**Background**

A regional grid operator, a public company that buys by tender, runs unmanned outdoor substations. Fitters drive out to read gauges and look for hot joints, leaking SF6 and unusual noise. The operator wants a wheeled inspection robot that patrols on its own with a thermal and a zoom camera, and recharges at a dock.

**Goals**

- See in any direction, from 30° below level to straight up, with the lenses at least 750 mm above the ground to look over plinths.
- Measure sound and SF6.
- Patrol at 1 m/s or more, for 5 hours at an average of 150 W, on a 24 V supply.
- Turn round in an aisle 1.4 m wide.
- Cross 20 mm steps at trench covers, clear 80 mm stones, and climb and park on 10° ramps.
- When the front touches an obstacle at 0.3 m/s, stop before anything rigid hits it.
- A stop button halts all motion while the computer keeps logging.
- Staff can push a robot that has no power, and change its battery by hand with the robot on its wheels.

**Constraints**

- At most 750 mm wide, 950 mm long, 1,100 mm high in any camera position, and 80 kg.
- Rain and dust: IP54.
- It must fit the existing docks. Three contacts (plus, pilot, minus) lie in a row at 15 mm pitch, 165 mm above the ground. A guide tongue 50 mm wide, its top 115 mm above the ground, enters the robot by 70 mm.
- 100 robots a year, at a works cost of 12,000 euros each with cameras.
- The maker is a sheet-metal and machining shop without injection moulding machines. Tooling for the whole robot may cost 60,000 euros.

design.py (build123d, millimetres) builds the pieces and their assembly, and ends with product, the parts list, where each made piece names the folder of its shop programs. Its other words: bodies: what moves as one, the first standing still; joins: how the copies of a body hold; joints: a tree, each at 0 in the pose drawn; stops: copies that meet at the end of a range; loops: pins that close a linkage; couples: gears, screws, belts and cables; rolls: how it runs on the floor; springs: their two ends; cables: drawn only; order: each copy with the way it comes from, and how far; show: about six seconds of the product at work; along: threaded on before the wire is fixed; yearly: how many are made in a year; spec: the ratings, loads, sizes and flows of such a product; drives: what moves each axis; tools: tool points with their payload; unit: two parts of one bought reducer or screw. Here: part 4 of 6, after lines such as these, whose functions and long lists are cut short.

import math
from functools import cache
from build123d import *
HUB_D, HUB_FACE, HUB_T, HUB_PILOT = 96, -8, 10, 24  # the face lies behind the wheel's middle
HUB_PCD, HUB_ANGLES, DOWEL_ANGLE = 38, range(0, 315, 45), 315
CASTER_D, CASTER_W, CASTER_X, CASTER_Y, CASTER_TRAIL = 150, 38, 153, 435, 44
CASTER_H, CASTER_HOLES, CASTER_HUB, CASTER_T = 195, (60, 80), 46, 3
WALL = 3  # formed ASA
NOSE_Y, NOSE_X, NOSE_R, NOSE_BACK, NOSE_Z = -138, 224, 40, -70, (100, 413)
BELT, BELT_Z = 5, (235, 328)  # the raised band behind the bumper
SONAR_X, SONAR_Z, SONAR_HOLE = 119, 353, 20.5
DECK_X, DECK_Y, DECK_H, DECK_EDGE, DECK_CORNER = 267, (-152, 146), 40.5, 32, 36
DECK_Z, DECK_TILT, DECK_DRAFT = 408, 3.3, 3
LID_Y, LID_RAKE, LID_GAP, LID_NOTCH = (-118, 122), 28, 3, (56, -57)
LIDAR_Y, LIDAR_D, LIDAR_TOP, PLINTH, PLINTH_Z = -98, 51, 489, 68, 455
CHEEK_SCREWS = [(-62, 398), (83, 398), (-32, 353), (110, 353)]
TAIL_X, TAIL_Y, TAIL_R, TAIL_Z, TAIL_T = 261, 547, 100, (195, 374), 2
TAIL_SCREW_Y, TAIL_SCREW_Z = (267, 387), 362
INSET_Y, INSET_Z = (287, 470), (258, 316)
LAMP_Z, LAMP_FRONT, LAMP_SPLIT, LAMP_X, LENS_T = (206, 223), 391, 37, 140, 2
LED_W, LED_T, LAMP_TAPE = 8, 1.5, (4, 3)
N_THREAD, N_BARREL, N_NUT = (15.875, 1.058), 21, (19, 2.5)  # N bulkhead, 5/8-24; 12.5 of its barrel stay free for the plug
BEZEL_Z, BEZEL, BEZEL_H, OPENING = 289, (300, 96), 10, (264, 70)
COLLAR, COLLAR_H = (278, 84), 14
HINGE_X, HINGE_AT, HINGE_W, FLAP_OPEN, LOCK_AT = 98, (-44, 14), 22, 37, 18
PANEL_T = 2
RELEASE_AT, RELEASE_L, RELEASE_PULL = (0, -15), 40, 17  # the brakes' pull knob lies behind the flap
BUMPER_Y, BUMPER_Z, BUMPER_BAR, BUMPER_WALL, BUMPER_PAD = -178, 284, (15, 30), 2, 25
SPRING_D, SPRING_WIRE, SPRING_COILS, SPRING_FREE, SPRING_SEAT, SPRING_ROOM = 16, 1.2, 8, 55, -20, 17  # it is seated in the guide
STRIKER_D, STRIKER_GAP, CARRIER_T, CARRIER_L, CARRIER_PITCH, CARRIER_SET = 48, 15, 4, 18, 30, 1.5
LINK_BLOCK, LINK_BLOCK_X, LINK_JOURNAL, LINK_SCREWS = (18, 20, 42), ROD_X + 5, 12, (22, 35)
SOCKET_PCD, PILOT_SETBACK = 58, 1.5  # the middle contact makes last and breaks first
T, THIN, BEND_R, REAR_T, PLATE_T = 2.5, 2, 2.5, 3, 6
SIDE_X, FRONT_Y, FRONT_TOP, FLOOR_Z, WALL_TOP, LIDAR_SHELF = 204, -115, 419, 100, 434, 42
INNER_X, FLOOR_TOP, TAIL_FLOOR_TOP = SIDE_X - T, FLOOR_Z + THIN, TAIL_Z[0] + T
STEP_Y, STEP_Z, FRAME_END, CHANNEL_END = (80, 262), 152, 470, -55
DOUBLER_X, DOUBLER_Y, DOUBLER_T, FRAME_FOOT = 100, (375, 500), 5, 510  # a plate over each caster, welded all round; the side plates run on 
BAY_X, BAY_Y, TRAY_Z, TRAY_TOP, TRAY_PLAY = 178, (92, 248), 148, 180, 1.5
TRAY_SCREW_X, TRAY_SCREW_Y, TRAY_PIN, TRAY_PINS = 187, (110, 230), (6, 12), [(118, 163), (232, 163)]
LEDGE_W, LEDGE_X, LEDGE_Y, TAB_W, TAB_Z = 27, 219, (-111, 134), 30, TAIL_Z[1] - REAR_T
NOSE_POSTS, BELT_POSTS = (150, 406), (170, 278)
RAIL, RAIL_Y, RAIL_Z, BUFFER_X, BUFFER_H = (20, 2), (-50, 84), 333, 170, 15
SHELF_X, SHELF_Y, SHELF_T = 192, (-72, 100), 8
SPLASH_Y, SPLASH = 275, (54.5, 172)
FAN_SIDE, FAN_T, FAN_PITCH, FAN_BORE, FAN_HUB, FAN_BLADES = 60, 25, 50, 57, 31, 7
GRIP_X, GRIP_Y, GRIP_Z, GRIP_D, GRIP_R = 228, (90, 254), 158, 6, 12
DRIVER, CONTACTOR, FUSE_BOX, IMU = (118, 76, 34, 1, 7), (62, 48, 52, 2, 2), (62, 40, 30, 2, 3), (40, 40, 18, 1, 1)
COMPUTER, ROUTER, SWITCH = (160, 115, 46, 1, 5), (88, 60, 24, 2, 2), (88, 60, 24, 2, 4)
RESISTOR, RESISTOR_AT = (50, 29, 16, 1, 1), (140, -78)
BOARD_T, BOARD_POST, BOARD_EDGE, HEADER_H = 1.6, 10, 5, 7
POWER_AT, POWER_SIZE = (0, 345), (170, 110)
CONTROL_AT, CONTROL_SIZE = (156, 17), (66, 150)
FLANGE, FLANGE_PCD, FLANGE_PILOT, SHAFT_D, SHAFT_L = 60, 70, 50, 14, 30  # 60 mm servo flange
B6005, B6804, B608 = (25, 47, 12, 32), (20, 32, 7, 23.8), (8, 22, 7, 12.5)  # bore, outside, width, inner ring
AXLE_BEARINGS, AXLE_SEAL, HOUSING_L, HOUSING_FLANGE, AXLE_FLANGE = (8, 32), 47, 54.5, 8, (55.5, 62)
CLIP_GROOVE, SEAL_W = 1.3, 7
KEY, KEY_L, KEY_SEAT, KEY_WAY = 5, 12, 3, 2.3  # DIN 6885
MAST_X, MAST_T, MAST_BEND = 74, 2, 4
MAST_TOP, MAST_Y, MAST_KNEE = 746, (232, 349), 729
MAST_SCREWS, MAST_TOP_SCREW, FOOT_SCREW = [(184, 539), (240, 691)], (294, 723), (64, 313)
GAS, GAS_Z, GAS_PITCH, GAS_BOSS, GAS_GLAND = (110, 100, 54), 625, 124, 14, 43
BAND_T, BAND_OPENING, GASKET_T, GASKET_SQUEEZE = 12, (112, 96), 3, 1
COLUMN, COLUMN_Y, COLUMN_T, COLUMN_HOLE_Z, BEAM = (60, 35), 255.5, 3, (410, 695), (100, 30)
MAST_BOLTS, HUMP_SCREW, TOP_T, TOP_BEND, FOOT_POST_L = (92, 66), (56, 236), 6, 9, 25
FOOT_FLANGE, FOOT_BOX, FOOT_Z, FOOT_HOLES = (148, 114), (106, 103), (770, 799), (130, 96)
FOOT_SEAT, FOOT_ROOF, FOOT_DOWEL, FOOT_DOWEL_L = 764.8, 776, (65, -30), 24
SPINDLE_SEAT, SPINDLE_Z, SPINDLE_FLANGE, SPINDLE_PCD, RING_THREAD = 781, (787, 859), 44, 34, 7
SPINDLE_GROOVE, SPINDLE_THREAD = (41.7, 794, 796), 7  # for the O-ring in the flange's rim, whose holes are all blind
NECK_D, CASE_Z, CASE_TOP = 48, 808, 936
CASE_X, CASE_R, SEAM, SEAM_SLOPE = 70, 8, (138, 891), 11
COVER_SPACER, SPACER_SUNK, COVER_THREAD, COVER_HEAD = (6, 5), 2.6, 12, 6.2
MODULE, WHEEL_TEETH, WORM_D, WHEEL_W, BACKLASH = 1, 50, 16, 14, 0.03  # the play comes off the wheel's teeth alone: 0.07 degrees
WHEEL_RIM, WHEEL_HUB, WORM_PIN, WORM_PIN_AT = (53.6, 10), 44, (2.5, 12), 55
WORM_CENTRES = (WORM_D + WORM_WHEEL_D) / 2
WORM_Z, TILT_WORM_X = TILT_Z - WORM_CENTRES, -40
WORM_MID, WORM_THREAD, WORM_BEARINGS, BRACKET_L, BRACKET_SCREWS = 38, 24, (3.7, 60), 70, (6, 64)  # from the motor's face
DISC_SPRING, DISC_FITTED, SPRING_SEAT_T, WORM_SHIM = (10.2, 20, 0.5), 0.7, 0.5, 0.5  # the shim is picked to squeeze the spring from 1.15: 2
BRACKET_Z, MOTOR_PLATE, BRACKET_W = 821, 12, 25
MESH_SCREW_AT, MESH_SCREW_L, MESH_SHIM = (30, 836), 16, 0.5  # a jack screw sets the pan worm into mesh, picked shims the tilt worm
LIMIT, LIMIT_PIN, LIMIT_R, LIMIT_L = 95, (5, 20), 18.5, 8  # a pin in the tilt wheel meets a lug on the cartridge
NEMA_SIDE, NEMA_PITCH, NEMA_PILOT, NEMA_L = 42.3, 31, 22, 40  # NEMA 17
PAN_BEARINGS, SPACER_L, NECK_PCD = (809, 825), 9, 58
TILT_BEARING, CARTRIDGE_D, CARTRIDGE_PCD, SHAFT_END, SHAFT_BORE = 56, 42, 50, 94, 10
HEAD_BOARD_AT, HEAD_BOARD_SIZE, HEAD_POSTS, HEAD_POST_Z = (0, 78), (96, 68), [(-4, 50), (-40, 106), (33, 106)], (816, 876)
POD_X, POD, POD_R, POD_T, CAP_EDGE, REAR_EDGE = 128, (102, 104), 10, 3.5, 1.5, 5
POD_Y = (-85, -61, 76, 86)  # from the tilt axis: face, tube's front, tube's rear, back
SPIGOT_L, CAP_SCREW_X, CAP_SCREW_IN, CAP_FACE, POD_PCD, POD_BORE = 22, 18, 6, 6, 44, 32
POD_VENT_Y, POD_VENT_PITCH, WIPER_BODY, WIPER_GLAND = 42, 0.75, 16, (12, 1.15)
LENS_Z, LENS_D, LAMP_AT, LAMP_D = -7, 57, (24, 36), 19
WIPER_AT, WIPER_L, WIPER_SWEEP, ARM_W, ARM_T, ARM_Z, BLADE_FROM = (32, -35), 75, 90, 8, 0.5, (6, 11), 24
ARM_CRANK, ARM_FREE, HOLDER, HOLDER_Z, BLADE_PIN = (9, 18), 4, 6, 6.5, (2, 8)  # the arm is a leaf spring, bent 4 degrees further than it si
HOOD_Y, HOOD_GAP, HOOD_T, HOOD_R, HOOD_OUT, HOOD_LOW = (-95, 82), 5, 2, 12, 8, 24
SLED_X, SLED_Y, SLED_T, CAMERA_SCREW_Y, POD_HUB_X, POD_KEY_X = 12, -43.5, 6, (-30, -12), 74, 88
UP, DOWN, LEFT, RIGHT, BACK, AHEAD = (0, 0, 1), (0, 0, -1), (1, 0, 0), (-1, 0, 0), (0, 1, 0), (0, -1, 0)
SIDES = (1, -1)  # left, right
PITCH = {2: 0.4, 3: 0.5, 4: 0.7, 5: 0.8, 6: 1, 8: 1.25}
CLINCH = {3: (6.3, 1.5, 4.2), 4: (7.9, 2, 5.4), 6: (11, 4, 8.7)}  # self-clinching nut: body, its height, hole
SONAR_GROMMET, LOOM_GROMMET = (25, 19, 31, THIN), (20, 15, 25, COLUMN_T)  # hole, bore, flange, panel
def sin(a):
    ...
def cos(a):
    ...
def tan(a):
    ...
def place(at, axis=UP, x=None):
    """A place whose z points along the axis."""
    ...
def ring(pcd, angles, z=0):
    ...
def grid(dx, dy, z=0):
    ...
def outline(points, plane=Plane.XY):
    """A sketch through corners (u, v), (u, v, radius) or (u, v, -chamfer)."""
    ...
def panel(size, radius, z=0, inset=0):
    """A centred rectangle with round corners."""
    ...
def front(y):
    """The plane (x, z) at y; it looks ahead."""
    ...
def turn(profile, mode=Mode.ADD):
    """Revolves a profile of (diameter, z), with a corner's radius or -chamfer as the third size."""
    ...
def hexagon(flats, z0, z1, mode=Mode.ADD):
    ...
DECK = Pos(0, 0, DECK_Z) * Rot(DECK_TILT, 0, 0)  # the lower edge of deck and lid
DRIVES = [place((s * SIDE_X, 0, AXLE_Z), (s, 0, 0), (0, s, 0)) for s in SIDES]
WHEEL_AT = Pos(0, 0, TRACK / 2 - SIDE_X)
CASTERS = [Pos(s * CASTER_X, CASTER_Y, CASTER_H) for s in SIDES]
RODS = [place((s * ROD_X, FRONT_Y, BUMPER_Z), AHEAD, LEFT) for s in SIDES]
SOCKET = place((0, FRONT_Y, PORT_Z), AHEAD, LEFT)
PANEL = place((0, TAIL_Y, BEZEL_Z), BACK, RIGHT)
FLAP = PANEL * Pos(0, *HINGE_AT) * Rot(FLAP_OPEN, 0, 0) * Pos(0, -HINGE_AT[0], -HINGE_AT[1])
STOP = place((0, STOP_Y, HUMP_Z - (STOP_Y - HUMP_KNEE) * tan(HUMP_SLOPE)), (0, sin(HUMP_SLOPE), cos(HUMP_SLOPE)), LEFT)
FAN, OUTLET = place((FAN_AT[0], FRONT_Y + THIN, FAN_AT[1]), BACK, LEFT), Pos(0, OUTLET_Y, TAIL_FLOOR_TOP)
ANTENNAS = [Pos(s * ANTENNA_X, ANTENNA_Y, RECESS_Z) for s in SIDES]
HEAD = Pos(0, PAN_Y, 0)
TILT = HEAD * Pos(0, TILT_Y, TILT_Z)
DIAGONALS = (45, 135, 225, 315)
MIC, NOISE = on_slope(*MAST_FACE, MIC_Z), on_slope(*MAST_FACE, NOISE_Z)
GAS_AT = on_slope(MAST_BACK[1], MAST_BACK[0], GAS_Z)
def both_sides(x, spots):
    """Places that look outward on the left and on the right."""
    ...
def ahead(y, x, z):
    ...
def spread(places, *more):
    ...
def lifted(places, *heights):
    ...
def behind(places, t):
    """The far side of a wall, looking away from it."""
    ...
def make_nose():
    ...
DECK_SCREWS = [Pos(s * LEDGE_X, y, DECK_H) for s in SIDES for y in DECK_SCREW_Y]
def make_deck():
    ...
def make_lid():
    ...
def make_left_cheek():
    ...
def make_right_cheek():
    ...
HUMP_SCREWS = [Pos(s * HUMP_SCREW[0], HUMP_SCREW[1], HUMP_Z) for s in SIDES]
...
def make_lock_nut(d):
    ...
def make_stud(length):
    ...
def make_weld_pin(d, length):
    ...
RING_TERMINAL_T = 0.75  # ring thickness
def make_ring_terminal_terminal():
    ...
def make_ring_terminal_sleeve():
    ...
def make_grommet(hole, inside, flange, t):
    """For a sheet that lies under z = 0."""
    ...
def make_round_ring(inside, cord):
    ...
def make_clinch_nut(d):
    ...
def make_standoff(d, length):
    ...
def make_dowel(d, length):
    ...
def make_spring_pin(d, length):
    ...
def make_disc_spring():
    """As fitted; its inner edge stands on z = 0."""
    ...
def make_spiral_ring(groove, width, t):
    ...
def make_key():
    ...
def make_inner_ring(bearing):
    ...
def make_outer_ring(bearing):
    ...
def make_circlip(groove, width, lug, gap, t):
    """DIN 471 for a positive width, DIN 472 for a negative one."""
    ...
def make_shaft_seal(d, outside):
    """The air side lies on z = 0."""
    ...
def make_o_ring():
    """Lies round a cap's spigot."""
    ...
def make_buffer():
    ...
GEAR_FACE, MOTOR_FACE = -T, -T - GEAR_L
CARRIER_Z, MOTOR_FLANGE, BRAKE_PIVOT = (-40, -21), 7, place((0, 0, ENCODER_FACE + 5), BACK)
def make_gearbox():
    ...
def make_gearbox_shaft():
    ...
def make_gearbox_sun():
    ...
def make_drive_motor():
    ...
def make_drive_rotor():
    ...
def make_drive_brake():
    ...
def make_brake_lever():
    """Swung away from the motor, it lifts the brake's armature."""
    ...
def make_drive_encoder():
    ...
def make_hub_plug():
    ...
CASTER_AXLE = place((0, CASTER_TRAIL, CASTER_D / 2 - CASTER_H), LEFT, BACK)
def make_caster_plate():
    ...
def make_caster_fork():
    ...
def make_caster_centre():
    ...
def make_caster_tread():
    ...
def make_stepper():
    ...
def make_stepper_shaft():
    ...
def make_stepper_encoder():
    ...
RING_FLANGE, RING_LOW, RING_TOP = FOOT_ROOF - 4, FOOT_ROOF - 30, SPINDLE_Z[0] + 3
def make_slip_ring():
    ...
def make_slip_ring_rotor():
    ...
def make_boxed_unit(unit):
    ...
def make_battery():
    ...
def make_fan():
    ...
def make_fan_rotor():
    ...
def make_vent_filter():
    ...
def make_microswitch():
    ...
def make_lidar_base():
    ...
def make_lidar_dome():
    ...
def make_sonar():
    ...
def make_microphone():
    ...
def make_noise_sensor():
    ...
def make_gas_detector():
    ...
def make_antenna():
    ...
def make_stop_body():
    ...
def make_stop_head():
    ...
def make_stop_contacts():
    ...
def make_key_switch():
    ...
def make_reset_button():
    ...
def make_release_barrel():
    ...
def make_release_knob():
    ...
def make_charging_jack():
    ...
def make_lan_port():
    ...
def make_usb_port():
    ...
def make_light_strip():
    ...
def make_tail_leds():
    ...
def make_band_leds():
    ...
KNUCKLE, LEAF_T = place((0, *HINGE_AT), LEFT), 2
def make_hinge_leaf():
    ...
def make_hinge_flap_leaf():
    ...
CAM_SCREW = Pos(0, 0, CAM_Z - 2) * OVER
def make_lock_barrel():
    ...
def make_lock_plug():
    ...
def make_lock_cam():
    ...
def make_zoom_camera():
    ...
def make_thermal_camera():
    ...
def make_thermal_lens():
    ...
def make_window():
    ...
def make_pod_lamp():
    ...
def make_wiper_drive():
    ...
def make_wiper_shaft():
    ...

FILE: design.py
def make_wiper_blade():
    """Its lip is drawn 0.3 into the glass that it presses on."""
    back = HOLDER_Z - HOLDER / 2
    with BuildPart() as blade:
        half = [(0.3, -0.3), (0.4, 1.2), (1.5, 2), (2.5, 2), (2.5, back)]
        extrude(outline(half + [(-x, z) for x, z in half[::-1]], front(WIPER_L)), BLADE_L, dir=AHEAD)
    return blade.part


def make_pod_vent():
    with BuildPart() as plug:
        hexagon(10, 0, 3.5)
        turn([*shank(6, 7), (0, 0)])
    return plug.part


def make_desiccant():
    with BuildPart() as sachet:
        extrude(panel((50, 30), 3), 6)
    return sachet.part


# ================================================================ where the copies go
WHEELS, CASTER_WHEELS = spread(DRIVES, WHEEL_AT), spread(CASTERS, CASTER_AXLE)
INSETS = [Pos(0, 0, sum(INSET_Z) / 2) * Rot(0, a, 0) for a in (0, 180)]
KEY_ON, BUTTON_ON, JACK_ON, LAN_ON, USB_ON = (PANEL * Pos(x, 0, -COLLAR_H) for x, _ in PANEL_UNITS)
LOCK_ON = FLAP * Pos(0, LOCK_AT, BEZEL_H)
TILT_AXIS = TILT * place((0, 0, 0), LEFT, BACK)
ZOOM_POD, THERMAL_POD = PODS = [TILT * Pos(s * POD_X, 0, 0) for s in SIDES]
POD_TUBES = [ZOOM_POD, THERMAL_POD * Rot(0, 180, 0)]
POD_HUBS = [TILT * place((s * POD_HUB_X, 0, 0), (s, 0, 0), BACK) for s in SIDES]
STEPPERS, CARTRIDGE_AT = spread([HEAD], *WORM_DRIVES), spread([HEAD], *CARTRIDGES)
WORMS = [STEPPERS[0] * Rot(0, 0, 180), STEPPERS[1] * Rot(0, 0, -90)]  # turned into mesh
HEAD_BOARD_ON = HEAD * Pos(*HEAD_BOARD_AT, HEAD_POST_Z[1])
DECK_TAPE = DECK * place((0, DECK_Y[1] - 10 * tan(DECK_DRAFT), 10), (0, cos(DECK_DRAFT), sin(DECK_DRAFT)), LEFT)
WIPER_ON = ZOOM_POD * WIPER
CARRIERS = spread(RODS, CARRIER_ON_GUIDE)
SWITCHES = lifted(CARRIERS, CARRIER_T)
LINK_BLOCKS = [place(LINK.position + (s * LINK_BLOCK_X, 0, 0), (s, 0, 0), (0, s, 0)) for s in SIDES]
BRAKE_LEVERS = [drive * Pos(BRAKE_PIVOT.position) * Rot(0, 0, a) for drive, a in zip(DRIVES, (0, 180))]  # both point rearward
RELEASE_ON = PANEL * Pos(*RELEASE_AT, -COLLAR_H)
BOARD_POSTS = board_posts(POWER_SIZE, POWER_ON) + board_posts(CONTROL_SIZE, CONTROL_ON)
CONTACT_STUDS = behind(spread([SOCKET], *CONTACTS), SOCKET_FLANGE)
HOOD_FEET = spread(PODS, *cap_screws(CAP_SCREW_Y, 1))

# Screws, nuts and other parts that go in along their own axis
AT = {
    "Tab nut": behind(REAR_SCREWS, T),
    "Tray pin": both_sides(INNER_X, TRAY_PINS),
    "Tray post": behind(TRAY_POSTS, 0),
    "Side nut": [p for posts, on in zip(SIDE_THREADS, DRIVERS) for p in behind(posts + lugs(DRIVER, on), T)],
    "Wall nut": behind(WALL_THREADS, THIN) + GUIDE_THREADS + behind(FAN_THREADS, THIN),
    "Lidar nut": behind(spread([LIDAR_ON], *LIDAR_SCREWS), THIN),
    "Floor stud": lifted(lugs(CONTACTOR, CONTACTOR_ON) + lugs(FUSE_BOX, FUSE_ON), -T) + lifted(BELLY_STUDS, -THIN),  # flush and tight from below
    "Board nut": behind(board_posts(POWER_SIZE, POWER_ON), T),
    "Strap nut": lifted(STRAP_SCREWS, THIN),
    "Tray screw": behind(TRAY_POSTS, STEP_Z + THIN - TRAY_Z + REAR_T),
    "Fan screw": lifted(FAN_THREADS, FAN_T),
    "Vent filter": [*behind([FAN], THIN), OUTLET],
    "Buffer nut": behind(BUFFERS, RAIL[1]),
    "Lug screw": behind(WRAP_LUGS, T),
    "Sonar grommet": ahead(FRONT_Y, SONAR_X, SONAR_Z),
    "Loom grommet": spread([Pos(0, COLUMN_Y, 0)], *LOOM_HOLES),
    "Cheek post": both_sides(SIDE_X, CHEEK_SCREWS),
    "Wrap post": both_sides(SIDE_X, [(y, TAIL_SCREW_Z) for y in TAIL_SCREW_Y]),
    "Nose post": ahead(FRONT_Y, *NOSE_POSTS),
    "Belt post": ahead(FRONT_Y, *BELT_POSTS),
    "Mast post": lifted(FOOT_POSTS, 0),
    "Board post": BOARD_POSTS,
    "Head post": lifted(spread([HEAD], *POST_FEET), HEAD_POST_Z[0]),
    "Buffer": BUFFERS,
    "Caster bolt": behind(CASTER_BOLTS, CASTER_T),
    "Caster nut": lifted(CASTER_BOLTS, T + DOUBLER_T),
    "Motor screw": behind(spread(DRIVES, *ring(FLANGE_PCD, DIAGONALS, MOTOR_FACE)), MOTOR_FLANGE),
    "Housing screw": spread(DRIVES, *ring(FLANGE_PCD, DIAGONALS, HOUSING_FLANGE)),
    "Wheel dowel": spread(DRIVES, *ring(HUB_PCD, [DOWEL_ANGLE], AXLE_FLANGE[0])),
    "Wheel screw": spread(WHEELS, *ring(HUB_PCD, HUB_ANGLES, HUB_FACE - 4)),
    "Hub plug": lifted(DRIVES, AXLE_NOSE),
    "Driver screw": lifted([p for on in DRIVERS for p in lugs(DRIVER, on)], THIN),
    "Floor nut": lifted(lugs(CONTACTOR, CONTACTOR_ON) + lugs(FUSE_BOX, FUSE_ON) + BELLY_STUDS, THIN),
    "Strap screw": behind(STRAP_SCREWS, REAR_T),
    "Shelf screw": lifted(BUFFERS, BUFFER_H + SHELF_T),
    "Unit screw": lifted(lugs(COMPUTER, COMPUTER_ON) + lugs(ROUTER, ROUTER_ON) + lugs(SWITCH, SWITCH_ON), THIN),
    "Board screw": lifted(BOARD_POSTS, BOARD_POST + BOARD_T),
    "Lidar screw": lifted(spread([LIDAR_ON], *LIDAR_SCREWS), 3),
    "Guide screw": behind(spread(RODS, *GUIDE_SCREWS), -ROD_BACK - 6),
    "Switch screw": lifted(spread(SWITCHES, *SWITCH_SCREWS), 6.4),
    "Carrier screw": lifted(spread(CARRIERS, *CARRIER_SCREWS), CARRIER_T),
    "Striker spacer": behind(RODS, REAR_T - ROD_BACK),
    "Striker screw": behind(RODS, 2 * REAR_T + STRIKER_GAP - ROD_BACK),
    "Link screw": spread([Pos(0, RAIL_Y[0], RAIL_Z)], *LINK_HOLES),
    "Bumper screw": spread([Pos(0, 0, BUMPER_Z)], *BAR_SCREWS),
    "Charging contact": spread([SOCKET], *CONTACT_SEATS),
    "Contact nut": CONTACT_STUDS,
    "Contact lug": [at * Rot(0, 0, -90) for at in lifted(CONTACT_STUDS, THIN_NUT)],
    "Contact washer": lifted(CONTACT_STUDS, THIN_NUT + RING_TERMINAL_T),
    "Terminal nut": lifted(CONTACT_STUDS, THIN_NUT + RING_TERMINAL_T + WAVE_T),
    "Socket screw": spread([SOCKET], *ring(SOCKET_PCD, DIAGONALS, SOCKET_FLANGE)),
    "Front sonar": FRONT_SONARS,
    "Front sonar nut": behind(FRONT_SONARS, WALL),
    "Nose screw": ahead(NOSE_Y, *NOSE_POSTS) + ahead(NOSE_Y - BELT, *BELT_POSTS),
    "Mast bolt": spread([COLUMN_FOOT], *grid(*MAST_BOLTS, PLATE_T)),
    "Mast nut": behind(spread([COLUMN_FOOT], *grid(*MAST_BOLTS)), 2 * REAR_T),
    "Rear deck screw": lifted(REAR_SCREWS, REAR_T),
    "Rear sonar": REAR_SONARS,
    "Rear sonar nut": behind(REAR_SONARS, TAIL_T),
    "Panel screw": lifted(spread([PANEL], *PANEL_FIXINGS), PANEL_T),
    "Panel nut M22": behind([KEY_ON, LAN_ON, USB_ON], PANEL_T),
    "Button nut": behind([BUTTON_ON, RELEASE_ON], PANEL_T),
    "Jack nut": behind([JACK_ON], PANEL_T),
    "Hinge screw": lifted(spread([PANEL], *HINGE_FIXED), LEAF_T),
    "Flap screw": lifted(spread([FLAP], *HINGE_MOVING), LEAF_T),
    "Cam screw": [LOCK_ON * CAM_SCREW],
    "Lock nut": behind([LOCK_ON], REAR_T),
    "Wrap screw": TAIL_SCREWS,
    "Antenna foot": ANTENNAS,
    "Antenna": ANTENNAS,
    "Antenna washer": behind(ANTENNAS, WALL),
    "Antenna nut": behind(ANTENNAS, WALL + 3),
    "Stop nut": behind([STOP], WALL),
    "Hump screw": HUMP_SCREWS + behind(HUMP_LUGS + VISOR_LUGS, REAR_T),
    "Gas nut": behind(GAS_SCREWS, MAST_T),
    "Gas screw": lifted(GAS_SCREWS, GAS_BOSS),
    "Mast foot screw": FOOT_SCREWS,
    "Mast screw": both_sides(MAST_X, [*MAST_SCREWS, MAST_TOP_SCREW]),
    "Microphone nut": behind([MIC], MAST_T),
    "Noise sensor nut": behind([NOISE], MAST_T),
    "Lid stud": behind(spread([DECK], *DECK_SCREWS), -LID_GAP),
    "Lid nut": behind(spread([DECK], *DECK_SCREWS), WALL + T),
    "Cheek screw": both_sides(DECK_X, CHEEK_SCREWS),
    "Band sleeve": spread([HEAD], *grid(*FOOT_HOLES, MAST_TOP)),
    "Head screw": spread([HEAD], *grid(*FOOT_HOLES, FOOT_SEAT)),
    "Foot dowel": lifted(spread([HEAD], *FOOT_DOWELS), MAST_TOP - TOP_T),
    "Spindle dowel": lifted(spread([HEAD], *SPINDLE_DOWEL), -6),
    "Spindle screw": lifted(spread([HEAD], *SPINDLE_HEADS), FOOT_ROOF - SPINDLE_SEAT),
    "Slip ring screw": lifted(spread([HEAD], *RING_SCREWS), FOOT_ROOF - RING_FLANGE),
    "Mesh shim": spread([HEAD], *BRACKET_SEATS[2:]),
    "Mesh screw": [HEAD * place((WORM_CENTRES + NEMA_SIDE / 2 + MESH_SCREW_L, *MESH_SCREW_AT), LEFT)],

    "Limit pin": behind([TILT_AXIS * Pos(0, 0, TILT_WORM_X) * LIMIT_HOLE], WHEEL_W + LIMIT_L - LIMIT_PIN[1]),
    "Neck screw": behind(spread([HEAD], *ring(NECK_PCD, NECK_ANGLES, CASE_Z)), 0),
    "Bracket screw": behind(lifted(spread([HEAD], *BRACKET_FEET), CASE_Z), 0),
    "Stepper screw": spread(STEPPERS, *grid(NEMA_PITCH, NEMA_PITCH, MOTOR_PLATE)),
    "Worm screw": spread(WORMS, WORM_SCREW),
    "Worm pin": spread(WORMS, WORM_PIN_HOLE),
    "Key": lifted([HEAD * on_shaft(WORM_Z)] + [TILT_AXIS * on_shaft(z) for z in TILT_KEYS], -KEY_SEAT),
    "Cartridge screw": spread(CARTRIDGE_AT, *ring(CARTRIDGE_PCD, DIAGONALS, 3)),
    "Head board screw": lifted(spread([HEAD_BOARD_ON], *HEAD_BOARD_HOLES), BOARD_T),
    "Cover spacer": lifted(spread([HEAD], *COVER_SEATS), -SPACER_SUNK),
    "Cover screw": spread([HEAD], *COVER_SCREWS[:2]),
    "Rear cover screw": spread([HEAD], *COVER_SCREWS[2:]),
    "Hub screw": spread(spread(POD_TUBES, POD_WALL), *ring(POD_PCD, DIAGONALS)),
    "Hub set screw": lifted(spread(POD_HUBS, HUB_SCREW), -5),
    "Pod vent": spread(POD_TUBES, POD_VENT),
    "Desiccant": spread(PODS, place((0, POD_Y[3] - CAP_FACE, 0), AHEAD, LEFT)),
    "Sled screw": spread([ZOOM_POD], *SLED_SCREWS),
    "Camera screw": spread([ZOOM_POD], *CAMERA_SCREWS),
    "Thermal screw": lifted(spread([THERMAL_POD], *THERMAL_SCREWS), 3),
    "Pod lamp": spread([ZOOM_POD], *LAMPS),
    "Cap screw": spread(PODS, *cap_screws(CAP_SCREW_Y, -1)),
    "Hood spacer": HOOD_FEET,
    "Hood screw": lifted(HOOD_FEET, HOOD_GAP + HOOD_T),
}

if __name__ == "__main__":
    rim, tyre, m4x8, m4x10, m3x6, sunk8, sunk10 = make_rim(), make_tyre(), make_button_screw(4, 8), make_button_screw(4, 10), make_button_screw(3, 6), make_sunk_screw(8), make_sunk_screw(10)
    worm, worm_wheel, rear_cap, lock_nut, clinch_nut = make_worm(), make_worm_wheel(), make_rear_cap(), make_lock_nut(8), make_clinch_nut(4)
    assembly = Compound(children=[
        Pos() * make_belly_pan(),  # Belly pan-1
        Pos() * make_bay_wall(),  # Bay wall-1
        Pos() * make_left_side_plate(),  # Left side plate-1
        Pos() * make_right_side_plate(),  # Right side plate-1
        Pos() * make_front_wall(),  # Front wall-1
        Pos() * make_dock_channel(),  # Dock channel-1
        Pos() * make_tail_floor(),  # Tail floor-1
        *[Pos(s * CASTER_X, CASTER_Y, TAIL_FLOOR_TOP + DOUBLER_T * (s < 0)) * Rot(0, 90 - s * 90, 0) * make_caster_doubler() for s in SIDES],  # Caster doubler
        *[place((s * SIDE_X, SPLASH_Y - THIN * (s < 0), TAIL_FLOOR_TOP), (0, -s, 0), (s, 0, 0)) * make_splash_wall() for s in SIDES],  # Splash wall
        *[Pos(0, y, RAIL_Z) * make_rail() for y in RAIL_Y],  # Rail
        *[p * make_clinch_nut(6) for p in AT["Tab nut"]],  # Tab nut
        *[p * make_weld_pin(*TRAY_PIN) for p in AT["Tray pin"]],  # Tray pin
        *[p * sleeve(6, CLINCH[6][2], STEP_Z + THIN - TRAY_Z) for p in AT["Tray post"]],  # Tray post
        *[p * clinch_nut for p in AT["Side nut"]],  # Side nut
        *[p * clinch_nut for p in AT["Wall nut"]],  # Wall nut
        *[p * make_stud(12) for p in AT["Floor stud"]],  # Floor stud
        *[p * make_clinch_nut(3) for p in AT["Lidar nut"]],  # Lidar nut
        *[p * make_clinch_nut(3) for p in AT["Board nut"]],  # Board nut
        *[p * make_grommet(*SONAR_GROMMET) for p in AT["Sonar grommet"]],  # Sonar grommet
        *[place((0, FRONT_Y + THIN + EDGE_SEAL_T * (s > 0), 0), (0, -s, 0), (s, 0, 0)) * make_front_seal() for s in SIDES],  # Front seal
        *[place((x, 0, 0), LEFT, BACK) * make_corner_seal() for x in (INNER_X - EDGE_SEAL_T, -INNER_X)],  # Corner seal
        *[p * make_standoff(4, DECK_X - WALL - SIDE_X) for p in AT["Cheek post"]],  # Cheek post
        *[p * make_standoff(4, TAIL_X - TAIL_T - SIDE_X) for p in AT["Wrap post"]],  # Wrap post
        *[p * make_standoff(4, FRONT_Y - NOSE_Y - WALL) for p in AT["Nose post"]],  # Nose post
        *[p * make_standoff(4, FRONT_Y - NOSE_Y - WALL + BELT) for p in AT["Belt post"]],  # Belt post

        *[p * make_caster_plate() for p in CASTERS],  # Caster plate
        *[p * make_caster_fork() for p in CASTERS],  # Caster fork
        *[p * make_caster_centre() for p in CASTER_WHEELS],  # Caster centre
        *[p * make_caster_tread() for p in CASTER_WHEELS],  # Caster tread
        *[p * make_hex_bolt(25) for p in AT["Caster bolt"]],  # Caster bolt
        *[p * lock_nut for p in AT["Caster nut"]],  # Caster nut

        *[p * make_gearbox() for p in DRIVES],  # Gearbox
        *[p * make_gearbox_shaft() for p in DRIVES],  # Gearbox shaft
        *[p * make_gearbox_sun() for p in DRIVES],  # Gearbox sun
        *[p * make_drive_motor() for p in DRIVES],  # Drive motor
        *[p * make_drive_rotor() for p in DRIVES],  # Drive rotor
        *[p * make_drive_brake() for p in DRIVES],  # Drive brake
        *[p * make_brake_lever() for p in BRAKE_LEVERS],  # Brake lever
        *[p * make_drive_encoder() for p in DRIVES],  # Drive encoder
        *[p * make_cap_screw(4, 16) for p in AT["Motor screw"]],  # Motor screw
        *[p * make_axle_housing() for p in DRIVES],  # Axle housing
        *[p * make_axle() for p in DRIVES],  # Axle
        *[p * make_outer_ring(B6005) for p in lifted(DRIVES, *AXLE_BEARINGS)],  # Axle outer ring
        *[p * make_inner_ring(B6005) for p in lifted(DRIVES, *AXLE_BEARINGS)],  # Axle inner ring
        *[p * make_axle_outer_spacer() for p in lifted(DRIVES, AXLE_BEARINGS[1] - AXLE_SPACER)],  # Axle outer spacer
        *[p * make_axle_inner_spacer() for p in lifted(DRIVES, AXLE_BEARINGS[1] - AXLE_SPACER)],  # Axle inner spacer
        *[p * make_circlip(49.5, -4.4, -6.4, 7.3, 1.75) for p in behind(DRIVES, -AXLE_BEARINGS[0])],  # Housing circlip
        *[p * make_circlip(23.9, 3, 4.4, 4.2, 1.2) for p in behind(DRIVES, -AXLE_BEARINGS[0])],  # Axle circlip
        *[p * make_shaft_seal(30, 47) for p in behind(DRIVES, -AXLE_SEAL - SEAL_W)],  # Axle seal
        *[p * make_cap_screw(5, 20) for p in AT["Housing screw"]],  # Housing screw
        *[p * make_dowel(4, 12) for p in AT["Wheel dowel"]],  # Wheel dowel
        *[p * rim for p in WHEELS],  # Rim
        *[p * tyre for p in WHEELS],  # Tyre
        *[p * make_cap_screw(4, 12) for p in AT["Wheel screw"]],  # Wheel screw
        *[p * make_hub_plug() for p in AT["Hub plug"]],  # Hub plug

        *[p * make_boxed_unit(DRIVER) for p in DRIVERS],  # Servo driver
        *[p * m4x8 for p in AT["Driver screw"]],  # Driver screw
        CONTACTOR_ON * make_boxed_unit(CONTACTOR),  # Contactor-1
        FUSE_ON * make_boxed_unit(FUSE_BOX),  # Fuse box-1
        IMU_ON * make_boxed_unit(IMU),  # Inertial unit-1
        *[p * make_boxed_unit(RESISTOR) for p in RESISTORS],  # Brake resistor
        *[p * make_lock_nut(4) for p in AT["Floor nut"]],  # Floor nut
        Pos() * make_battery_tray(),  # Battery tray-1
        *[place((s * TRAY_HALF, sum(GRIP_Y) / 2, GRIP_Z), UP, (s, 0, 0)) * make_tray_grip() for s in SIDES],  # Tray grip
        Pos(0, 0, TRAY_Z) * make_tray_seal(),  # Tray seal-1
        *[p * make_button_screw(6, 10) for p in AT["Tray screw"]],  # Tray screw
        BATTERY_ON * make_battery_pad(),  # Battery pad-1
        BATTERY_ON * make_battery(),  # Battery-1
        BATTERY_ON * make_battery_strap(),  # Battery strap-1
        *[p * clinch_nut for p in AT["Strap nut"]],  # Strap nut
        *[p * m4x8 for p in AT["Strap screw"]],  # Strap screw
        *[p * make_buffer() for p in AT["Buffer"]],  # Buffer
        *[p * make_lock_nut(4) for p in AT["Buffer nut"]],  # Buffer nut
        Pos() * make_shelf(),  # Shelf-1
        *[p * make_button_screw(4, 12) for p in AT["Shelf screw"]],  # Shelf screw
        COMPUTER_ON * make_boxed_unit(COMPUTER),  # Computer-1
        ROUTER_ON * make_boxed_unit(ROUTER),  # Router-1
        SWITCH_ON * make_boxed_unit(SWITCH),  # Network switch-1
        *[p * m4x10 for p in AT["Unit screw"]],  # Unit screw
        *[p * make_standoff(3, BOARD_POST) for p in AT["Board post"]],  # Board post
        POWER_ON * Pos(0, 0, BOARD_POST) * make_power_board(),  # Power board-1
        CONTROL_ON * Pos(0, 0, BOARD_POST) * make_control_board(),  # Control board-1
        *[p * m3x6 for p in AT["Board screw"]],  # Board screw
        LIDAR_ON * make_lidar_base(),  # Lidar base-1
        LIDAR_ON * make_lidar_dome(),  # Lidar dome-1
        *[p * make_button_screw(3, 8) for p in AT["Lidar screw"]],  # Lidar screw
        FAN * make_fan(),  # Fan-1
        FAN * make_fan_rotor(),  # Fan rotor-1
        *[p * make_cap_screw(4, 30) for p in AT["Fan screw"]],  # Fan screw
        *[p * make_vent_filter() for p in AT["Vent filter"]],  # Vent filter

        *[p * make_bumper_guide() for p in RODS],  # Bumper guide
        *[p * make_cap_screw(4, 45) for p in AT["Guide screw"]],  # Guide screw
        *[p * make_switch_carrier() for p in CARRIERS],  # Switch carrier
        *[p * m4x10 for p in AT["Carrier screw"]],  # Carrier screw
        *[p * make_microswitch() for p in SWITCHES],  # Bumper switch
        *[p * make_cap_screw(2, 10) for p in AT["Switch screw"]],  # Switch screw
        *[p * make_bumper_spring() for p in lifted(RODS, SPRING_SEAT)],  # Bumper spring
        *[p * make_bumper_rod() for p in RODS],  # Bumper rod
        *[p * make_striker() for p in lifted(RODS, ROD_BACK) + lifted(RODS, ROD_BACK - REAR_T - STRIKER_GAP)],  # Striker
        *[p * sleeve(6.3, 12, STRIKER_GAP) for p in AT["Striker spacer"]],  # Striker spacer
        *[p * make_button_screw(6, 30) for p in AT["Striker screw"]],  # Striker screw
        LINK * make_link_shaft(),  # Link shaft-1
        *[p * make_link_lever() for p in LINK_LEVERS],  # Link lever
        *[p * make_link_block() for p in LINK_BLOCKS],  # Link block
        *[p * make_button_screw(4, 12) for p in AT["Link screw"]],  # Link screw
        Pos(0, 0, BUMPER_Z) * make_bumper_bar(),  # Bumper bar-1
        *[p * make_button_screw(4, 20) for p in AT["Bumper screw"]],  # Bumper screw
        Pos(0, 0, BUMPER_Z) * make_bumper_pad(),  # Bumper pad-1
        SOCKET * make_charging_socket(),  # Charging socket-1
        *[p * make_charging_contact() for p in AT["Charging contact"]],  # Charging contact
        *[p * make_nut(5, NUT[5][0], THIN_NUT) for p in AT["Contact nut"]],  # Contact nut
        *[p * make_ring_terminal_terminal() for p in AT["Contact lug"]],  # Contact lug
        *[p * make_ring_terminal_sleeve() for p in AT["Contact lug"]],  # Lug sleeve
        *[p * sleeve(5.3, 10, WAVE_T) for p in AT["Contact washer"]],  # Contact washer
        *[p * make_nut(5, *NUT[5]) for p in AT["Terminal nut"]],  # Terminal nut
        *[p * m4x10 for p in AT["Socket screw"]],  # Socket screw
        Pos() * make_nose(),  # Nose-1
        *[p * make_sonar() for p in AT["Front sonar"]],  # Front sonar
        *[p * make_panel_nut(20) for p in AT["Front sonar nut"]],  # Front sonar nut
        *[p * m4x8 for p in AT["Nose screw"]],  # Nose screw

        Pos() * make_rear_deck(),  # Rear deck-1
        Pos(0, COLUMN_Y, TAB_Z) * make_mast_beam(),  # Mast beam-1
        COLUMN_FOOT * make_mast_base(),  # Mast base-1
        Pos(0, COLUMN_Y, 0) * make_mast_column(),  # Mast column-1
        Pos() * make_hump_seat(),  # Hump seat-1
        Pos() * make_mast_top(),  # Mast top-1
        *[p * make_hex_bolt(25) for p in AT["Mast bolt"]],  # Mast bolt
        *[p * lock_nut for p in AT["Mast nut"]],  # Mast nut
        *[p * make_button_screw(6, 12) for p in AT["Rear deck screw"]],  # Rear deck screw
        *[p * make_grommet(*LOOM_GROMMET) for p in AT["Loom grommet"]],  # Loom grommet
        Pos(0, 0, TAIL_Z[1]) * make_hump_seal(),  # Hump seal-1

        Pos() * make_tail_wrap(),  # Tail wrap-1
        *[p * make_wrap_lug() for p in WRAP_LUGS],  # Wrap lug
        *[p * m4x10 for p in AT["Lug screw"]],  # Lug screw
        Pos(0, 0, TAIL_Z[1] - 6) * make_wrap_tape(),  # Wrap tape-1
        *[p * make_tail_inset() for p in INSETS],  # Tail inset
        Pos() * make_left_side_lens(),  # Left side lens-1
        Pos() * make_right_side_lens(),  # Right side lens-1
        Pos() * make_left_corner_lens(),  # Left corner lens-1
        Pos() * make_right_corner_lens(),  # Right corner lens-1
        place((0, TAIL_Y, LAMP_MID), BACK, RIGHT) * make_rear_lens(),  # Rear lens-1
        Pos(0, 0, LAMP_MID) * make_lamp_carrier(),  # Lamp carrier-1
        *[Pos(0, 0, z) * make_lamp_tape() for z in (LAMP_Z[0], LAMP_Z[1] - LAMP_TAPE[0])],  # Lamp tape
        Pos(0, 0, LAMP_MID) * make_tail_leds(),  # Tail LED strip-1
        LIGHT_STRIP * make_light_strip(),  # Light strip-1
        *[p * make_sonar() for p in AT["Rear sonar"]],  # Rear sonar
        *[p * make_panel_nut(20) for p in AT["Rear sonar nut"]],  # Rear sonar nut
        PANEL * make_bezel(),  # Bezel-1
        PANEL * Pos(0, 0, -COLLAR_H) * make_interface_panel(),  # Interface panel-1
        *[p * make_tapping_screw() for p in AT["Panel screw"]],  # Panel screw
        KEY_ON * make_key_switch(),  # Key switch-1
        BUTTON_ON * make_reset_button(),  # Reset button-1
        RELEASE_ON * make_release_barrel(),  # Release barrel-1
        RELEASE_ON * make_release_knob(),  # Release knob-1
        JACK_ON * make_charging_jack(),  # Charging jack-1
        LAN_ON * make_lan_port(),  # LAN port-1
        USB_ON * make_usb_port(),  # USB port-1
        *[p * make_panel_nut(22) for p in AT["Panel nut M22"]],  # Panel nut M22
        *[p * make_panel_nut(16) for p in AT["Button nut"]],  # Button nut
        *[p * make_panel_nut(20) for p in AT["Jack nut"]],  # Jack nut
        *[PANEL * Pos(s * HINGE_X, 0, 0) * make_hinge_leaf() for s in SIDES],  # Hinge leaf
        *[FLAP * Pos(s * HINGE_X, 0, 0) * make_hinge_flap_leaf() for s in SIDES],  # Hinge flap leaf
        *[p * make_tapping_screw() for p in AT["Hinge screw"]],  # Hinge screw
        FLAP * make_flap(),  # Flap-1
        *[p * m3x6 for p in AT["Flap screw"]],  # Flap screw
        LOCK_ON * make_lock_barrel(),  # Lock barrel-1
        LOCK_ON * make_lock_plug(),  # Lock plug-1
        LOCK_ON * make_lock_cam(),  # Lock cam-1
        *[p * m3x6 for p in AT["Cam screw"]],  # Cam screw
        *[p * make_panel_nut(16) for p in AT["Lock nut"]],  # Lock nut
        *[p * m4x8 for p in AT["Wrap screw"]],  # Wrap screw

        Pos() * make_hump(),  # Hump-1
        *[p * make_hump_lug() for p in HUMP_LUGS],  # Hump lug
        *[p * make_visor_lug() for p in VISOR_LUGS],  # Visor lug
        *[p * make_antenna_foot() for p in AT["Antenna foot"]],  # Antenna foot
        *[p * make_antenna() for p in AT["Antenna"]],  # Antenna
        *[p * sleeve(17, 30, 3) for p in AT["Antenna washer"]],  # Antenna washer
        *[p * make_nut(N_THREAD[0], *N_NUT) for p in AT["Antenna nut"]],  # Antenna nut
        STOP * make_stop_body(),  # Stop button-1
        STOP * make_stop_head(),  # Stop head-1
        STOP * make_stop_contacts(),  # Stop contacts-1
        *[p * make_panel_nut(22) for p in AT["Stop nut"]],  # Stop nut
        *[p * m4x8 for p in AT["Hump screw"]],  # Hump screw
        *[p * make_standoff(4, FOOT_POST_L) for p in AT["Mast post"]],  # Mast post
        Pos() * make_mast_back(),  # Mast back-1
        *[Pos(s * (MAST_X - MAST_T / 2), 0, 0) * make_mast_side() for s in SIDES],  # Mast side
        *[p * clinch_nut for p in AT["Gas nut"]],  # Gas nut
        *[p * m4x8 for p in AT["Mast foot screw"]],  # Mast foot screw
        GAS_AT * make_gas_detector(),  # Gas detector-1
        *[p * make_button_screw(4, 20) for p in AT["Gas screw"]],  # Gas screw
        Pos() * make_mast_front(),  # Mast front-1
        *[Pos(s * (MAST_X - MAST_T - RIB_W / 2), 0, 0) * make_mast_rib() for s in SIDES],  # Mast rib
        MIC * make_microphone(),  # Microphone-1
        *[p * make_panel_nut(25) for p in AT["Microphone nut"]],  # Microphone nut
        NOISE * make_noise_sensor(),  # Noise sensor-1
        *[p * make_panel_nut(20) for p in AT["Noise sensor nut"]],  # Noise sensor nut
        *[p * m4x8 for p in AT["Mast screw"]],  # Mast screw
        HEAD * Pos(0, 0, MAST_TOP) * make_warning_band(),  # Warning band-1
        HEAD * Pos(0, 0, MAST_TOP) * make_band_core(),  # Band core-1
        HEAD * Pos(0, 0, MAST_TOP) * make_band_leds(),  # Band LED strip-1
        HEAD * Pos(0, 0, MAST_TOP + BAND_T) * make_head_gasket(),  # Head gasket-1
        *[p * make_band_sleeve() for p in AT["Band sleeve"]],  # Band sleeve
        *[p * make_dowel(4, FOOT_DOWEL_L) for p in AT["Foot dowel"]],  # Foot dowel

        DECK * make_deck(),  # Deck-1
        DECK * Pos(0, 0, DECK_H) * make_lid_tape(),  # Lid tape-1
        Pos(0, LIDAR_Y, PLINTH_Z - WALL - LIDAR_SEAL_T) * make_lidar_seal(),  # Lidar seal-1
        DECK_TAPE * make_deck_tape(),  # Deck tape-1
        DECK * make_lid(),  # Lid-1
        *[DECK * Pos(s * LEDGE_X, 0, DECK_H) * make_lid_strip() for s in SIDES],  # Lid strip
        *[p * make_stud(15) for p in AT["Lid stud"]],  # Lid stud
        *[p * make_lock_nut(4) for p in AT["Lid nut"]],  # Lid nut
        Pos() * make_left_cheek(),  # Left cheek-1
        Pos() * make_right_cheek(),  # Right cheek-1
        *[p * m4x8 for p in AT["Cheek screw"]],  # Cheek screw

        HEAD * make_head_foot(),  # Head foot-1
        *[p * make_cap_screw(5, 25) for p in AT["Head screw"]],  # Head screw
        HEAD * make_slip_ring(),  # Slip ring-1
        HEAD * make_slip_ring_rotor(),  # Slip ring rotor-1
        HEAD * make_pan_spindle(),  # Pan spindle-1
        HEAD * Pos(0, 0, sum(SPINDLE_GROOVE[1:]) / 2) * make_round_ring(41, 1.5),  # Spindle O-ring-1
        *[p * make_dowel(4, 12) for p in AT["Spindle dowel"]],  # Spindle dowel
        *[p * make_cap_screw(4, 12) for p in AT["Spindle screw"]],  # Spindle screw
        *[p * make_button_screw(3, 10) for p in AT["Slip ring screw"]],  # Slip ring screw
        HEAD * make_pan_neck(),  # Pan neck-1
        HEAD * Pos(0, 0, PAN_SEAL) * make_shaft_seal(22, 35),  # Pan seal-1
        *[p * make_outer_ring(B6804) for p in lifted([HEAD], *PAN_BEARINGS)],  # Pan outer ring
        *[p * make_inner_ring(B6804) for p in lifted([HEAD], *PAN_BEARINGS)],  # Pan inner ring
        HEAD * Pos(0, 0, PAN_BEARINGS[1] - SPACER_L) * make_head_outer_spacer(),  # Head outer spacer-1
        *[p * make_head_inner_spacer() for p in lifted([HEAD], PAN_BEARINGS[1] - SPACER_L, PAN_CLIP) + lifted([TILT_AXIS], -TILT_BEARING)],  # Head inner spacer
        HEAD * Pos(0, 0, PAN_CLIP) * make_spiral_ring(33.7, 2.4, 1.14),  # Neck circlip-1
        *[p * make_key() for p in AT["Key"]],  # Key
        *[p * worm_wheel for p in (HEAD * Pos(0, 0, WORM_Z), TILT_AXIS * Pos(0, 0, TILT_WORM_X))],  # Worm wheel
        HEAD * Pos(0, 0, PAN_WHEEL_TOP) * make_circlip(19, 2.6, 4, 3.6, 1.2),  # Spindle circlip-1
        HEAD * make_head_case(),  # Head case-1
        *[p * make_cap_screw(4, 12) for p in AT["Neck screw"]],  # Neck screw
        *[p * make_worm_bracket() for p in STEPPERS],  # Worm bracket
        *[p * make_worm_shaft() for p in WORMS],  # Worm shaft
        *[p * worm for p in WORMS],  # Worm
        *[p * make_spring_pin(*WORM_PIN) for p in AT["Worm pin"]],  # Worm pin
        *[p * make_outer_ring(B608) for p in lifted(STEPPERS, *WORM_BEARINGS)],  # Worm outer ring
        *[p * make_inner_ring(B608) for p in lifted(STEPPERS, *WORM_BEARINGS)],  # Worm inner ring
        *[p * sleeve(15, 21, WORM_SHIM) for p in lifted(STEPPERS, WORM_BEARINGS[0] - WORM_SHIM)],  # Shim

        *[p * make_spring_seat() for p in lifted(STEPPERS, WORM_BEARINGS[0] - WORM_SHIM - SPRING_SEAT_T)],  # Spring seat
        *[p * make_disc_spring() for p in lifted(STEPPERS, WORM_BEARINGS[0] - WORM_SHIM - SPRING_SEAT_T - DISC_FITTED)],  # Disc spring
        *[p * make_stepper() for p in STEPPERS],  # Stepper
        *[p * make_stepper_encoder() for p in STEPPERS],  # Stepper encoder
        *[p * make_stepper_shaft() for p in WORMS],  # Stepper shaft
        *[p * make_cap_screw(3, 16) for p in AT["Stepper screw"]],  # Stepper screw
        *[p * make_set_screw(3, 4) for p in AT["Worm screw"]],  # Worm screw
        *[p * make_cap_screw(4, 20) for p in AT["Bracket screw"]],  # Bracket screw
        *[p * sleeve(5, 10, MESH_SHIM) for p in AT["Mesh shim"]],  # Mesh shim
        *[p * make_set_screw(4, MESH_SCREW_L) for p in AT["Mesh screw"]],  # Mesh screw
        *[p * make_dowel(*LIMIT_PIN) for p in AT["Limit pin"]],  # Limit pin
        TILT_AXIS * make_tilt_shaft(),  # Tilt shaft-1
        TILT_AXIS * Pos(0, 0, TILT_BEARING - TILT_SHIM) * sleeve(B6804[0] + 0.1, 26, TILT_SHIM),  # Tilt shim-1
        *[p * make_tilt_cartridge() for p in CARTRIDGE_AT],  # Tilt cartridge
        *[p * make_outer_ring(B6804) for p in lifted(CARTRIDGE_AT, TILT_BEARING - CASE_X)],  # Tilt outer ring
        *[p * make_inner_ring(B6804) for p in lifted(CARTRIDGE_AT, TILT_BEARING - CASE_X)],  # Tilt inner ring
        *[p * make_shaft_seal(20, 35) for p in behind(CARTRIDGE_AT, -TILT_SEAL - SEAL_W)],  # Tilt seal
        *[p * sunk10 for p in AT["Cartridge screw"]],  # Cartridge screw
        *[p * make_standoff(3, HEAD_POST_Z[1] - HEAD_POST_Z[0]) for p in AT["Head post"]],  # Head post
        HEAD_BOARD_ON * make_head_board(),  # Head board-1
        *[p * m3x6 for p in AT["Head board screw"]],  # Head board screw
        HEAD * SEAM_PLANE.location * make_cover_gasket(),  # Cover gasket-1
        HEAD * make_head_cover(),  # Head cover-1
        *[p * sleeve(3.2, *COVER_SPACER) for p in AT["Cover spacer"]],  # Cover spacer
        *[p * make_cap_screw(3, 16) for p in AT["Cover screw"]],  # Cover screw
        *[p * make_cap_screw(3, 25) for p in AT["Rear cover screw"]],  # Rear cover screw

        *[p * make_pod_tube() for p in POD_TUBES],  # Pod tube
        *[p * make_pod_hub() for p in POD_HUBS],  # Pod hub
        *[p * make_round_ring(B6804[0], 3.5) for p in lifted(POD_HUBS, sum(HUB_GROOVE[1:]) / 2)],  # Hub O-ring
        *[p * sunk10 for p in AT["Hub screw"]],  # Hub screw
        *[p * make_set_screw(5, 10) for p in AT["Hub set screw"]],  # Hub set screw
        ZOOM_POD * make_zoom_cap(),  # Zoom cap-1
        THERMAL_POD * make_thermal_cap(),  # Thermal cap-1
        *[p * rear_cap for p in PODS],  # Rear cap
        *[p * make_o_ring() for p in spread(PODS, *[place((0, y, 0), AHEAD, LEFT) for y in (POD_Y[1] + RING_AT + RING_W / 2, POD_Y[2] - RING_AT - RING_W / 2)])],  # Cap O-ring
        *[p * make_pod_vent() for p in AT["Pod vent"]],  # Pod vent
        *[p * make_desiccant() for p in AT["Desiccant"]],  # Desiccant
        ZOOM_POD * make_camera_sled(),  # Camera sled-1
        *[p * make_sunk_screw(16) for p in AT["Sled screw"]],  # Sled screw
        ZOOM_POD * make_zoom_camera(),  # Zoom camera-1
        THERMAL_POD * make_thermal_camera(),  # Thermal camera-1
        THERMAL_POD * LENS * make_thermal_lens(),  # Thermal lens-1
        THERMAL_POD * LENS * Pos(0, 0, -3) * make_round_ring(LENS_D - 2, 1.5),  # Thermal O-ring-1
        *[p * make_button_screw(3, 10) for p in AT["Camera screw"]],  # Camera screw
        *[p * make_cap_screw(3, 8) for p in AT["Thermal screw"]],  # Thermal screw
        ZOOM_POD * LENS * make_window(),  # Window-1
        *[p * make_pod_lamp() for p in AT["Pod lamp"]],  # Pod lamp
        WIPER_ON * make_wiper_drive(),  # Wiper drive-1
        WIPER_ON * make_wiper_shaft(),  # Wiper shaft-1
        WIPER_ON * make_panel_nut(8),  # Wiper drive nut-1
        WIPER_ON * Pos(0, 0, WIPER_GLAND[1] / 2 - CAP_FACE) * make_round_ring(9, 1.5),  # Wiper O-ring-1
        WIPER_ON * make_wiper_arm(),  # Wiper arm-1
        WIPER_ON * BLADE_AXIS * make_blade_holder(),  # Blade holder-1
        WIPER_ON * BLADE_AXIS * Pos(0, 0, -BLADE_PIN[1] / 2) * make_dowel(*BLADE_PIN),  # Blade pin-1
        WIPER_ON * make_wiper_blade(),  # Wiper blade-1
        WIPER_ON * Pos(0, 0, ARM_Z[0] + ARM_T) * make_nut(4, *NUT[4]),  # Wiper arm nut-1
        *[p * sunk8 for p in AT["Cap screw"]],  # Cap screw
        *[p * sleeve(4.3, 8, HOOD_GAP) for p in AT["Hood spacer"]],  # Hood spacer
        ZOOM_POD * make_left_hood(),  # Left hood-1
        THERMAL_POD * make_right_hood(),  # Right hood-1
        *[p * make_button_screw(3, 16) for p in AT["Hood screw"]],  # Hood screw
    ])


# ================================================================ the product
YELLOW, GREY, WHITE, FRAME_GREY = "#f0d000", "#62626c", "#f2f2f6", "#3c3c42 paint"
STEEL, STAINLESS, SHEET_ALU, BAR_ALU, PROFILE_ALU, CAST_ALU = "mild steel S235", "stainless steel 303", "aluminium 5052-H32", "aluminium 6061-T6", "aluminium 6063-T6", "aluminium A356"


def xyz(where):
    """A place's origin, or a vector, as a list."""
    return [round(v, 3) + 0.0 for v in Vector(getattr(where, "position", where))]


def out(at):
    return xyz(Plane(at).z_dir)


def made(material, finish, *names):
    return {name: {"folder": name.lower().replace(" ", "_"), "material": material, "finish": finish} for name in names}


def standard(size, *names, finish="stainless steel"):
    return {name: {"bought": size, "finish": finish} for name in names}


def unit(name, material, finish, grams, *threads):
    return {"bought": name, "material": material, "finish": finish, "grams": grams, **({"threads": list(threads)} if threads else {})}


def thread(male, d, length, at=Pos(), pitch=None):
    """A thread that runs down from the place."""
    return {"male": male, "d": d, "pitch": pitch or PITCH[d], "from": xyz(at), "to": xyz(at * Pos(0, 0, -length))}


def barrel(d, length, z=0):
    return thread(True, d, length, Pos(0, 0, z), PANEL_NUT[d][0])


def panel_nuts(d, *names):
    pitch, flats, height = PANEL_NUT[d]
    grams = round(0.0085 * height * (0.866 * flats**2 - math.pi * d**2 / 4), 1)
    return {name: unit(f"thin panel nut M{d}x{pitch}, hexagon {flats}, {height} thick, brass", "brass", "nickel", grams, thread(False, d, height, Pos(0, 0, height), pitch)) for name in names}


def standoffs(d, length, *names):
    flats, depth = STANDOFF[d]
    size = f"hexagon spacer post M{d} x {length}, stud {depth}, threaded to the shoulder, nickel-plated brass"
    return {name: unit(size, "brass", "nickel", round(0.0073 * flats**2 * length, 1), thread(True, d, depth), thread(False, d, depth, Pos(0, 0, length))) for name in names}


def copies(name, *numbers):
    return [f"{name}-{k}" for k in numbers or range(1, len(AT[name]) + 1)]


def nth(k, *names):
    return [f"{name}-{k}" for name in names]


def share(k, name, count):
    """The copies that belong to the k-th of several like groups."""
    return copies(name, *range((k - 1) * count + 1, k * count + 1))


def put(names, way, travel=60):
    return {"put": [names] if isinstance(names, str) else names, "from": xyz(way), "travel": travel}


def drive_in(name, numbers=None, travel=40):
    """Copies that go in along their own axes, a step for each direction."""
    ways = {}
    for k in numbers or range(1, len(AT[name]) + 1):
        ways.setdefault(tuple(out(AT[name][k - 1])), []).append(f"{name}-{k}")
    return [put(names, way, travel) for way, names in ways.items()]


def part_of(k, count):
    return range((k - 1) * count + 1, k * count + 1)


def group(name, first, *steps):
    return {"group": name, "steps": [{"put": [first] if isinstance(first, str) else first}, *steps]}


def joined(kind, one, *others):
    return [[one, other, kind] for other in others]


def hinge(name, on, at, limits=None, **more):
    return {"name": name, "type": "hinge", "on": on, "moves": name, "at": xyz(at), "axis": out(at), **({"range": limits} if limits else {}), **more}


GEARBOX = "planetary gearbox 60 mm, two stages, 40:1, 14 mm keyed shafts, 40 N m, 80 peak"
SERVO = "brushless servo motor 60 mm, 24 V 200 W, 3000 rpm, with spring-applied brake 0.5 N m, its hand release lever, and 2500 line encoder"
CASTER = "swivel castor, top plate 102 x 82, 150 x 38 rubber, 100 kg"
STEPPER = "closed-loop NEMA 17 stepper motor, 42 x 40, D shaft 5, 0.42 N m, 24 V 1.5 A, with multi-turn encoder"
SLIP_RING = "capsule slip ring 22 mm, 12 ways, 2 A each, with Ethernet, stator plug and rotor leads"
AXIAL_FAN = "axial fan 60 x 60 x 25, 12 V 2 W, 38 m3/h"
LIDAR = "scanning lidar 12 V 3 W, Ethernet, IP65"
STOP_BUTTON = "outdoor mushroom emergency stop, M22, 44 mm head, twist release, 2 NC, IP66"
TORQUE_HINGE = "torque hinge 22 x 39, 0.25 N m, stop at 90 degrees"
CAM_LOCK = "cam lock 16 x 16, cam 20, keyed alike"
THERMAL = "thermal camera 640 x 512, 12 V 3 W, Ethernet, with front flange and sealed germanium lens"
WIPER_DRIVE = "wiper gear motor 16 mm, 12 V 2 W, 0.3 N m, with park sensor and shaft lip seal, IP66 at its face"
RING_TERMINAL = "crimp ring terminal M5, red, 0.5-1.5 mm2"
PULL_CABLE = "push-pull control cable with pull knob, M16 panel barrel, 20 stroke, not locking, 1.1 m"

PIECES = {
    **made("ASA", f"{YELLOW} plastic", "Deck", "Lid", "Left cheek", "Right cheek", "Hump", "Antenna foot"),
    **made("ASA", f"{GREY} plastic", "Nose", "Bezel"),
    **made(SHEET_ALU, f"{YELLOW} paint", "Mast back", "Mast side", "Mast front", "Mast rib"),
    **made(SHEET_ALU, f"{GREY} paint", "Tail wrap", "Wrap lug", "Tail inset", "Rear deck", "Flap"),
    **made(SHEET_ALU, "black paint", "Interface panel"),
    **made(SHEET_ALU, f"{WHITE} paint", "Left hood", "Right hood"),
    **made(SHEET_ALU, "aluminium", "Mast base", "Hump seat", "Mast top", "Camera sled", "Striker", "Switch carrier", "Lid strip", "Hump lug", "Visor lug", "Lamp carrier"),
    **made(PROFILE_ALU, "aluminium", "Mast column"),
    **made(PROFILE_ALU, f"{GREY} paint", "Mast beam"),
    **made(PROFILE_ALU, f"{WHITE} paint", "Pod tube"),
    **made(BAR_ALU, f"{WHITE} paint", "Head foot", "Zoom cap", "Thermal cap", "Rear cap"),
    **made(BAR_ALU, "anodised aluminium", "Axle housing", "Pan neck", "Tilt cartridge", "Worm bracket", "Pod hub", "Blade holder"),
    **made(CAST_ALU, f"{WHITE} paint", "Head case", "Head cover"),
    **made(CAST_ALU, "#dcdce4 paint", "Rim"),
    **made(STEEL, FRAME_GREY, "Belly pan", "Bay wall", "Battery tray", "Tray grip", "Front wall", "Dock channel", "Tail floor", "Caster doubler", "Splash wall", "Rail", "Battery strap"),
    **made(STEEL, "zinc steel", "Link shaft", "Link lever"),
    **made("structural steel S355", FRAME_GREY, "Left side plate", "Right side plate"),
    **made(PROFILE_ALU, "black paint", "Bumper bar"),
    **made(BAR_ALU, "aluminium", "Band sleeve"),
    **made("steel C45", "zinc steel", "Axle"),
    **made(STAINLESS, "stainless steel", "Axle inner spacer", "Axle outer spacer", "Pan spindle", "Tilt shaft", "Head inner spacer", "Head outer spacer", "Bumper rod"),
    **made("stainless steel 304", "stainless steel", "Bumper spring"),
    "Wiper arm": {"folder": "wiper_arm", "material": "stainless spring steel 301", "finish": "stainless steel", "flexible": True},
    **made("steel C45", "blackened steel", "Worm shaft", "Spring seat"),
    **made("brass C360", "nickel", "Charging contact"),
    **made("acetal (POM)", "#44444c plastic", "Charging socket", "Bumper guide", "Link block"),
    **made("phenolic laminate", "#6b4423 plastic", "Shelf"),
    **made("acrylic", "#dcdce6 plastic", "Left side lens", "Right side lens", "Rear lens"),
    **made("acrylic", "#c8505a plastic", "Left corner lens", "Right corner lens"),
    **made("acrylic", "clear", "Warning band", "Band core"),
    **made("rubber NR", "black rubber", "Tyre"),
    **made("rubber EPDM", "black rubber", "Battery pad"),
    **made("foam", "black foam", "Head gasket", "Tray seal", "Hump seal", "Lid tape", "Lidar seal", "Front seal", "Corner seal"),
    **made("foam", "#d8d8dc plastic", "Cover gasket"),
    **made("FR4", "green", "Power board", "Control board", "Head board"),

    **standard("ISO7380 M4x8", "Cheek screw", "Wrap screw", "Mast screw", "Nose screw", "Mast foot screw", finish="blackened steel"),
    **standard("ISO7380 M4x8", "Hump screw", "Driver screw", "Strap screw"),
    **standard("ISO7380 M4x10", "Unit screw", "Socket screw", "Lug screw", "Carrier screw"),
    **standard("ISO7380 M4x12", "Shelf screw", "Link screw"),
    **standard("ISO7380 M4x20", "Gas screw"),
    **standard("ISO7380 M4x20", "Bumper screw", finish="blackened steel"),
    **standard("ISO7380 M6x10", "Tray screw", finish="blackened steel"),
    **standard("ISO7380 M3x6", "Board screw", "Flap screw", "Cam screw", "Head board screw"),
    **standard("ISO7380 M3x8", "Lidar screw"),
    **standard("ISO7380 M3x10", "Camera screw", "Slip ring screw"),
    **standard("ISO7380 M3x16", "Hood screw"),
    **standard("ISO7380 M6x12", "Rear deck screw"),
    **standard("ISO7380 M6x30", "Striker screw"),
    **standard("ISO4762 M2x10", "Switch screw"),
    **standard("ISO4762 M3x8", "Thermal screw"),
    **standard("ISO4762 M3x16", "Stepper screw"),
    **standard("ISO4762 M3x16", "Cover screw", finish=f"{WHITE} paint"),
    **standard("ISO4762 M3x25", "Rear cover screw", finish=f"{WHITE} paint"),
    **standard("ISO4762 M4x12", "Neck screw", "Spindle screw"),
    **standard("ISO4762 M4x12", "Wheel screw", finish="blackened steel"),
    **standard("ISO4762 M4x16", "Motor screw"),
    **standard("ISO4762 M4x20", "Bracket screw"),
    **standard("ISO4762 M4x30", "Fan screw"),
    **standard("ISO4762 M4x45", "Guide screw"),
    **standard("ISO4762 M5x20", "Housing screw"),
    **standard("ISO4762 M5x25", "Head screw"),
    **standard("ISO10642 M3x8", "Cap screw"),
    **standard("ISO10642 M3x10", "Cartridge screw", "Hub screw"),
    **standard("ISO10642 M3x16", "Sled screw"),
    **standard("ISO4026 M3x4", "Worm screw"),
    **standard("ISO4026 M4x16", "Mesh screw"),
    **standard("ISO4026 M5x10", "Hub set screw"),
    **standard("ISO4017 M8x25", "Caster bolt", "Mast bolt"),
    **standard("ISO7040 M8", "Caster nut", "Mast nut"),
    **standard("ISO4035 M5", "Contact nut", finish="brass"),
    **standard("ISO4032 M5", "Terminal nut", finish="brass"),
    **standard("DIN137 M5", "Contact washer"),
    **standard("ISO4032 M4", "Wiper arm nut"),
    **standard("TAPPING 2.9x9.5", "Panel screw", "Hinge screw", finish="blackened steel"),
    **standard("ISO10511 M4", "Floor nut", "Buffer nut", "Lid nut"),
    **standard("ISO7089 M16", "Antenna washer"),
    **standard("CLINCH M6", "Tab nut", finish="zinc steel"),
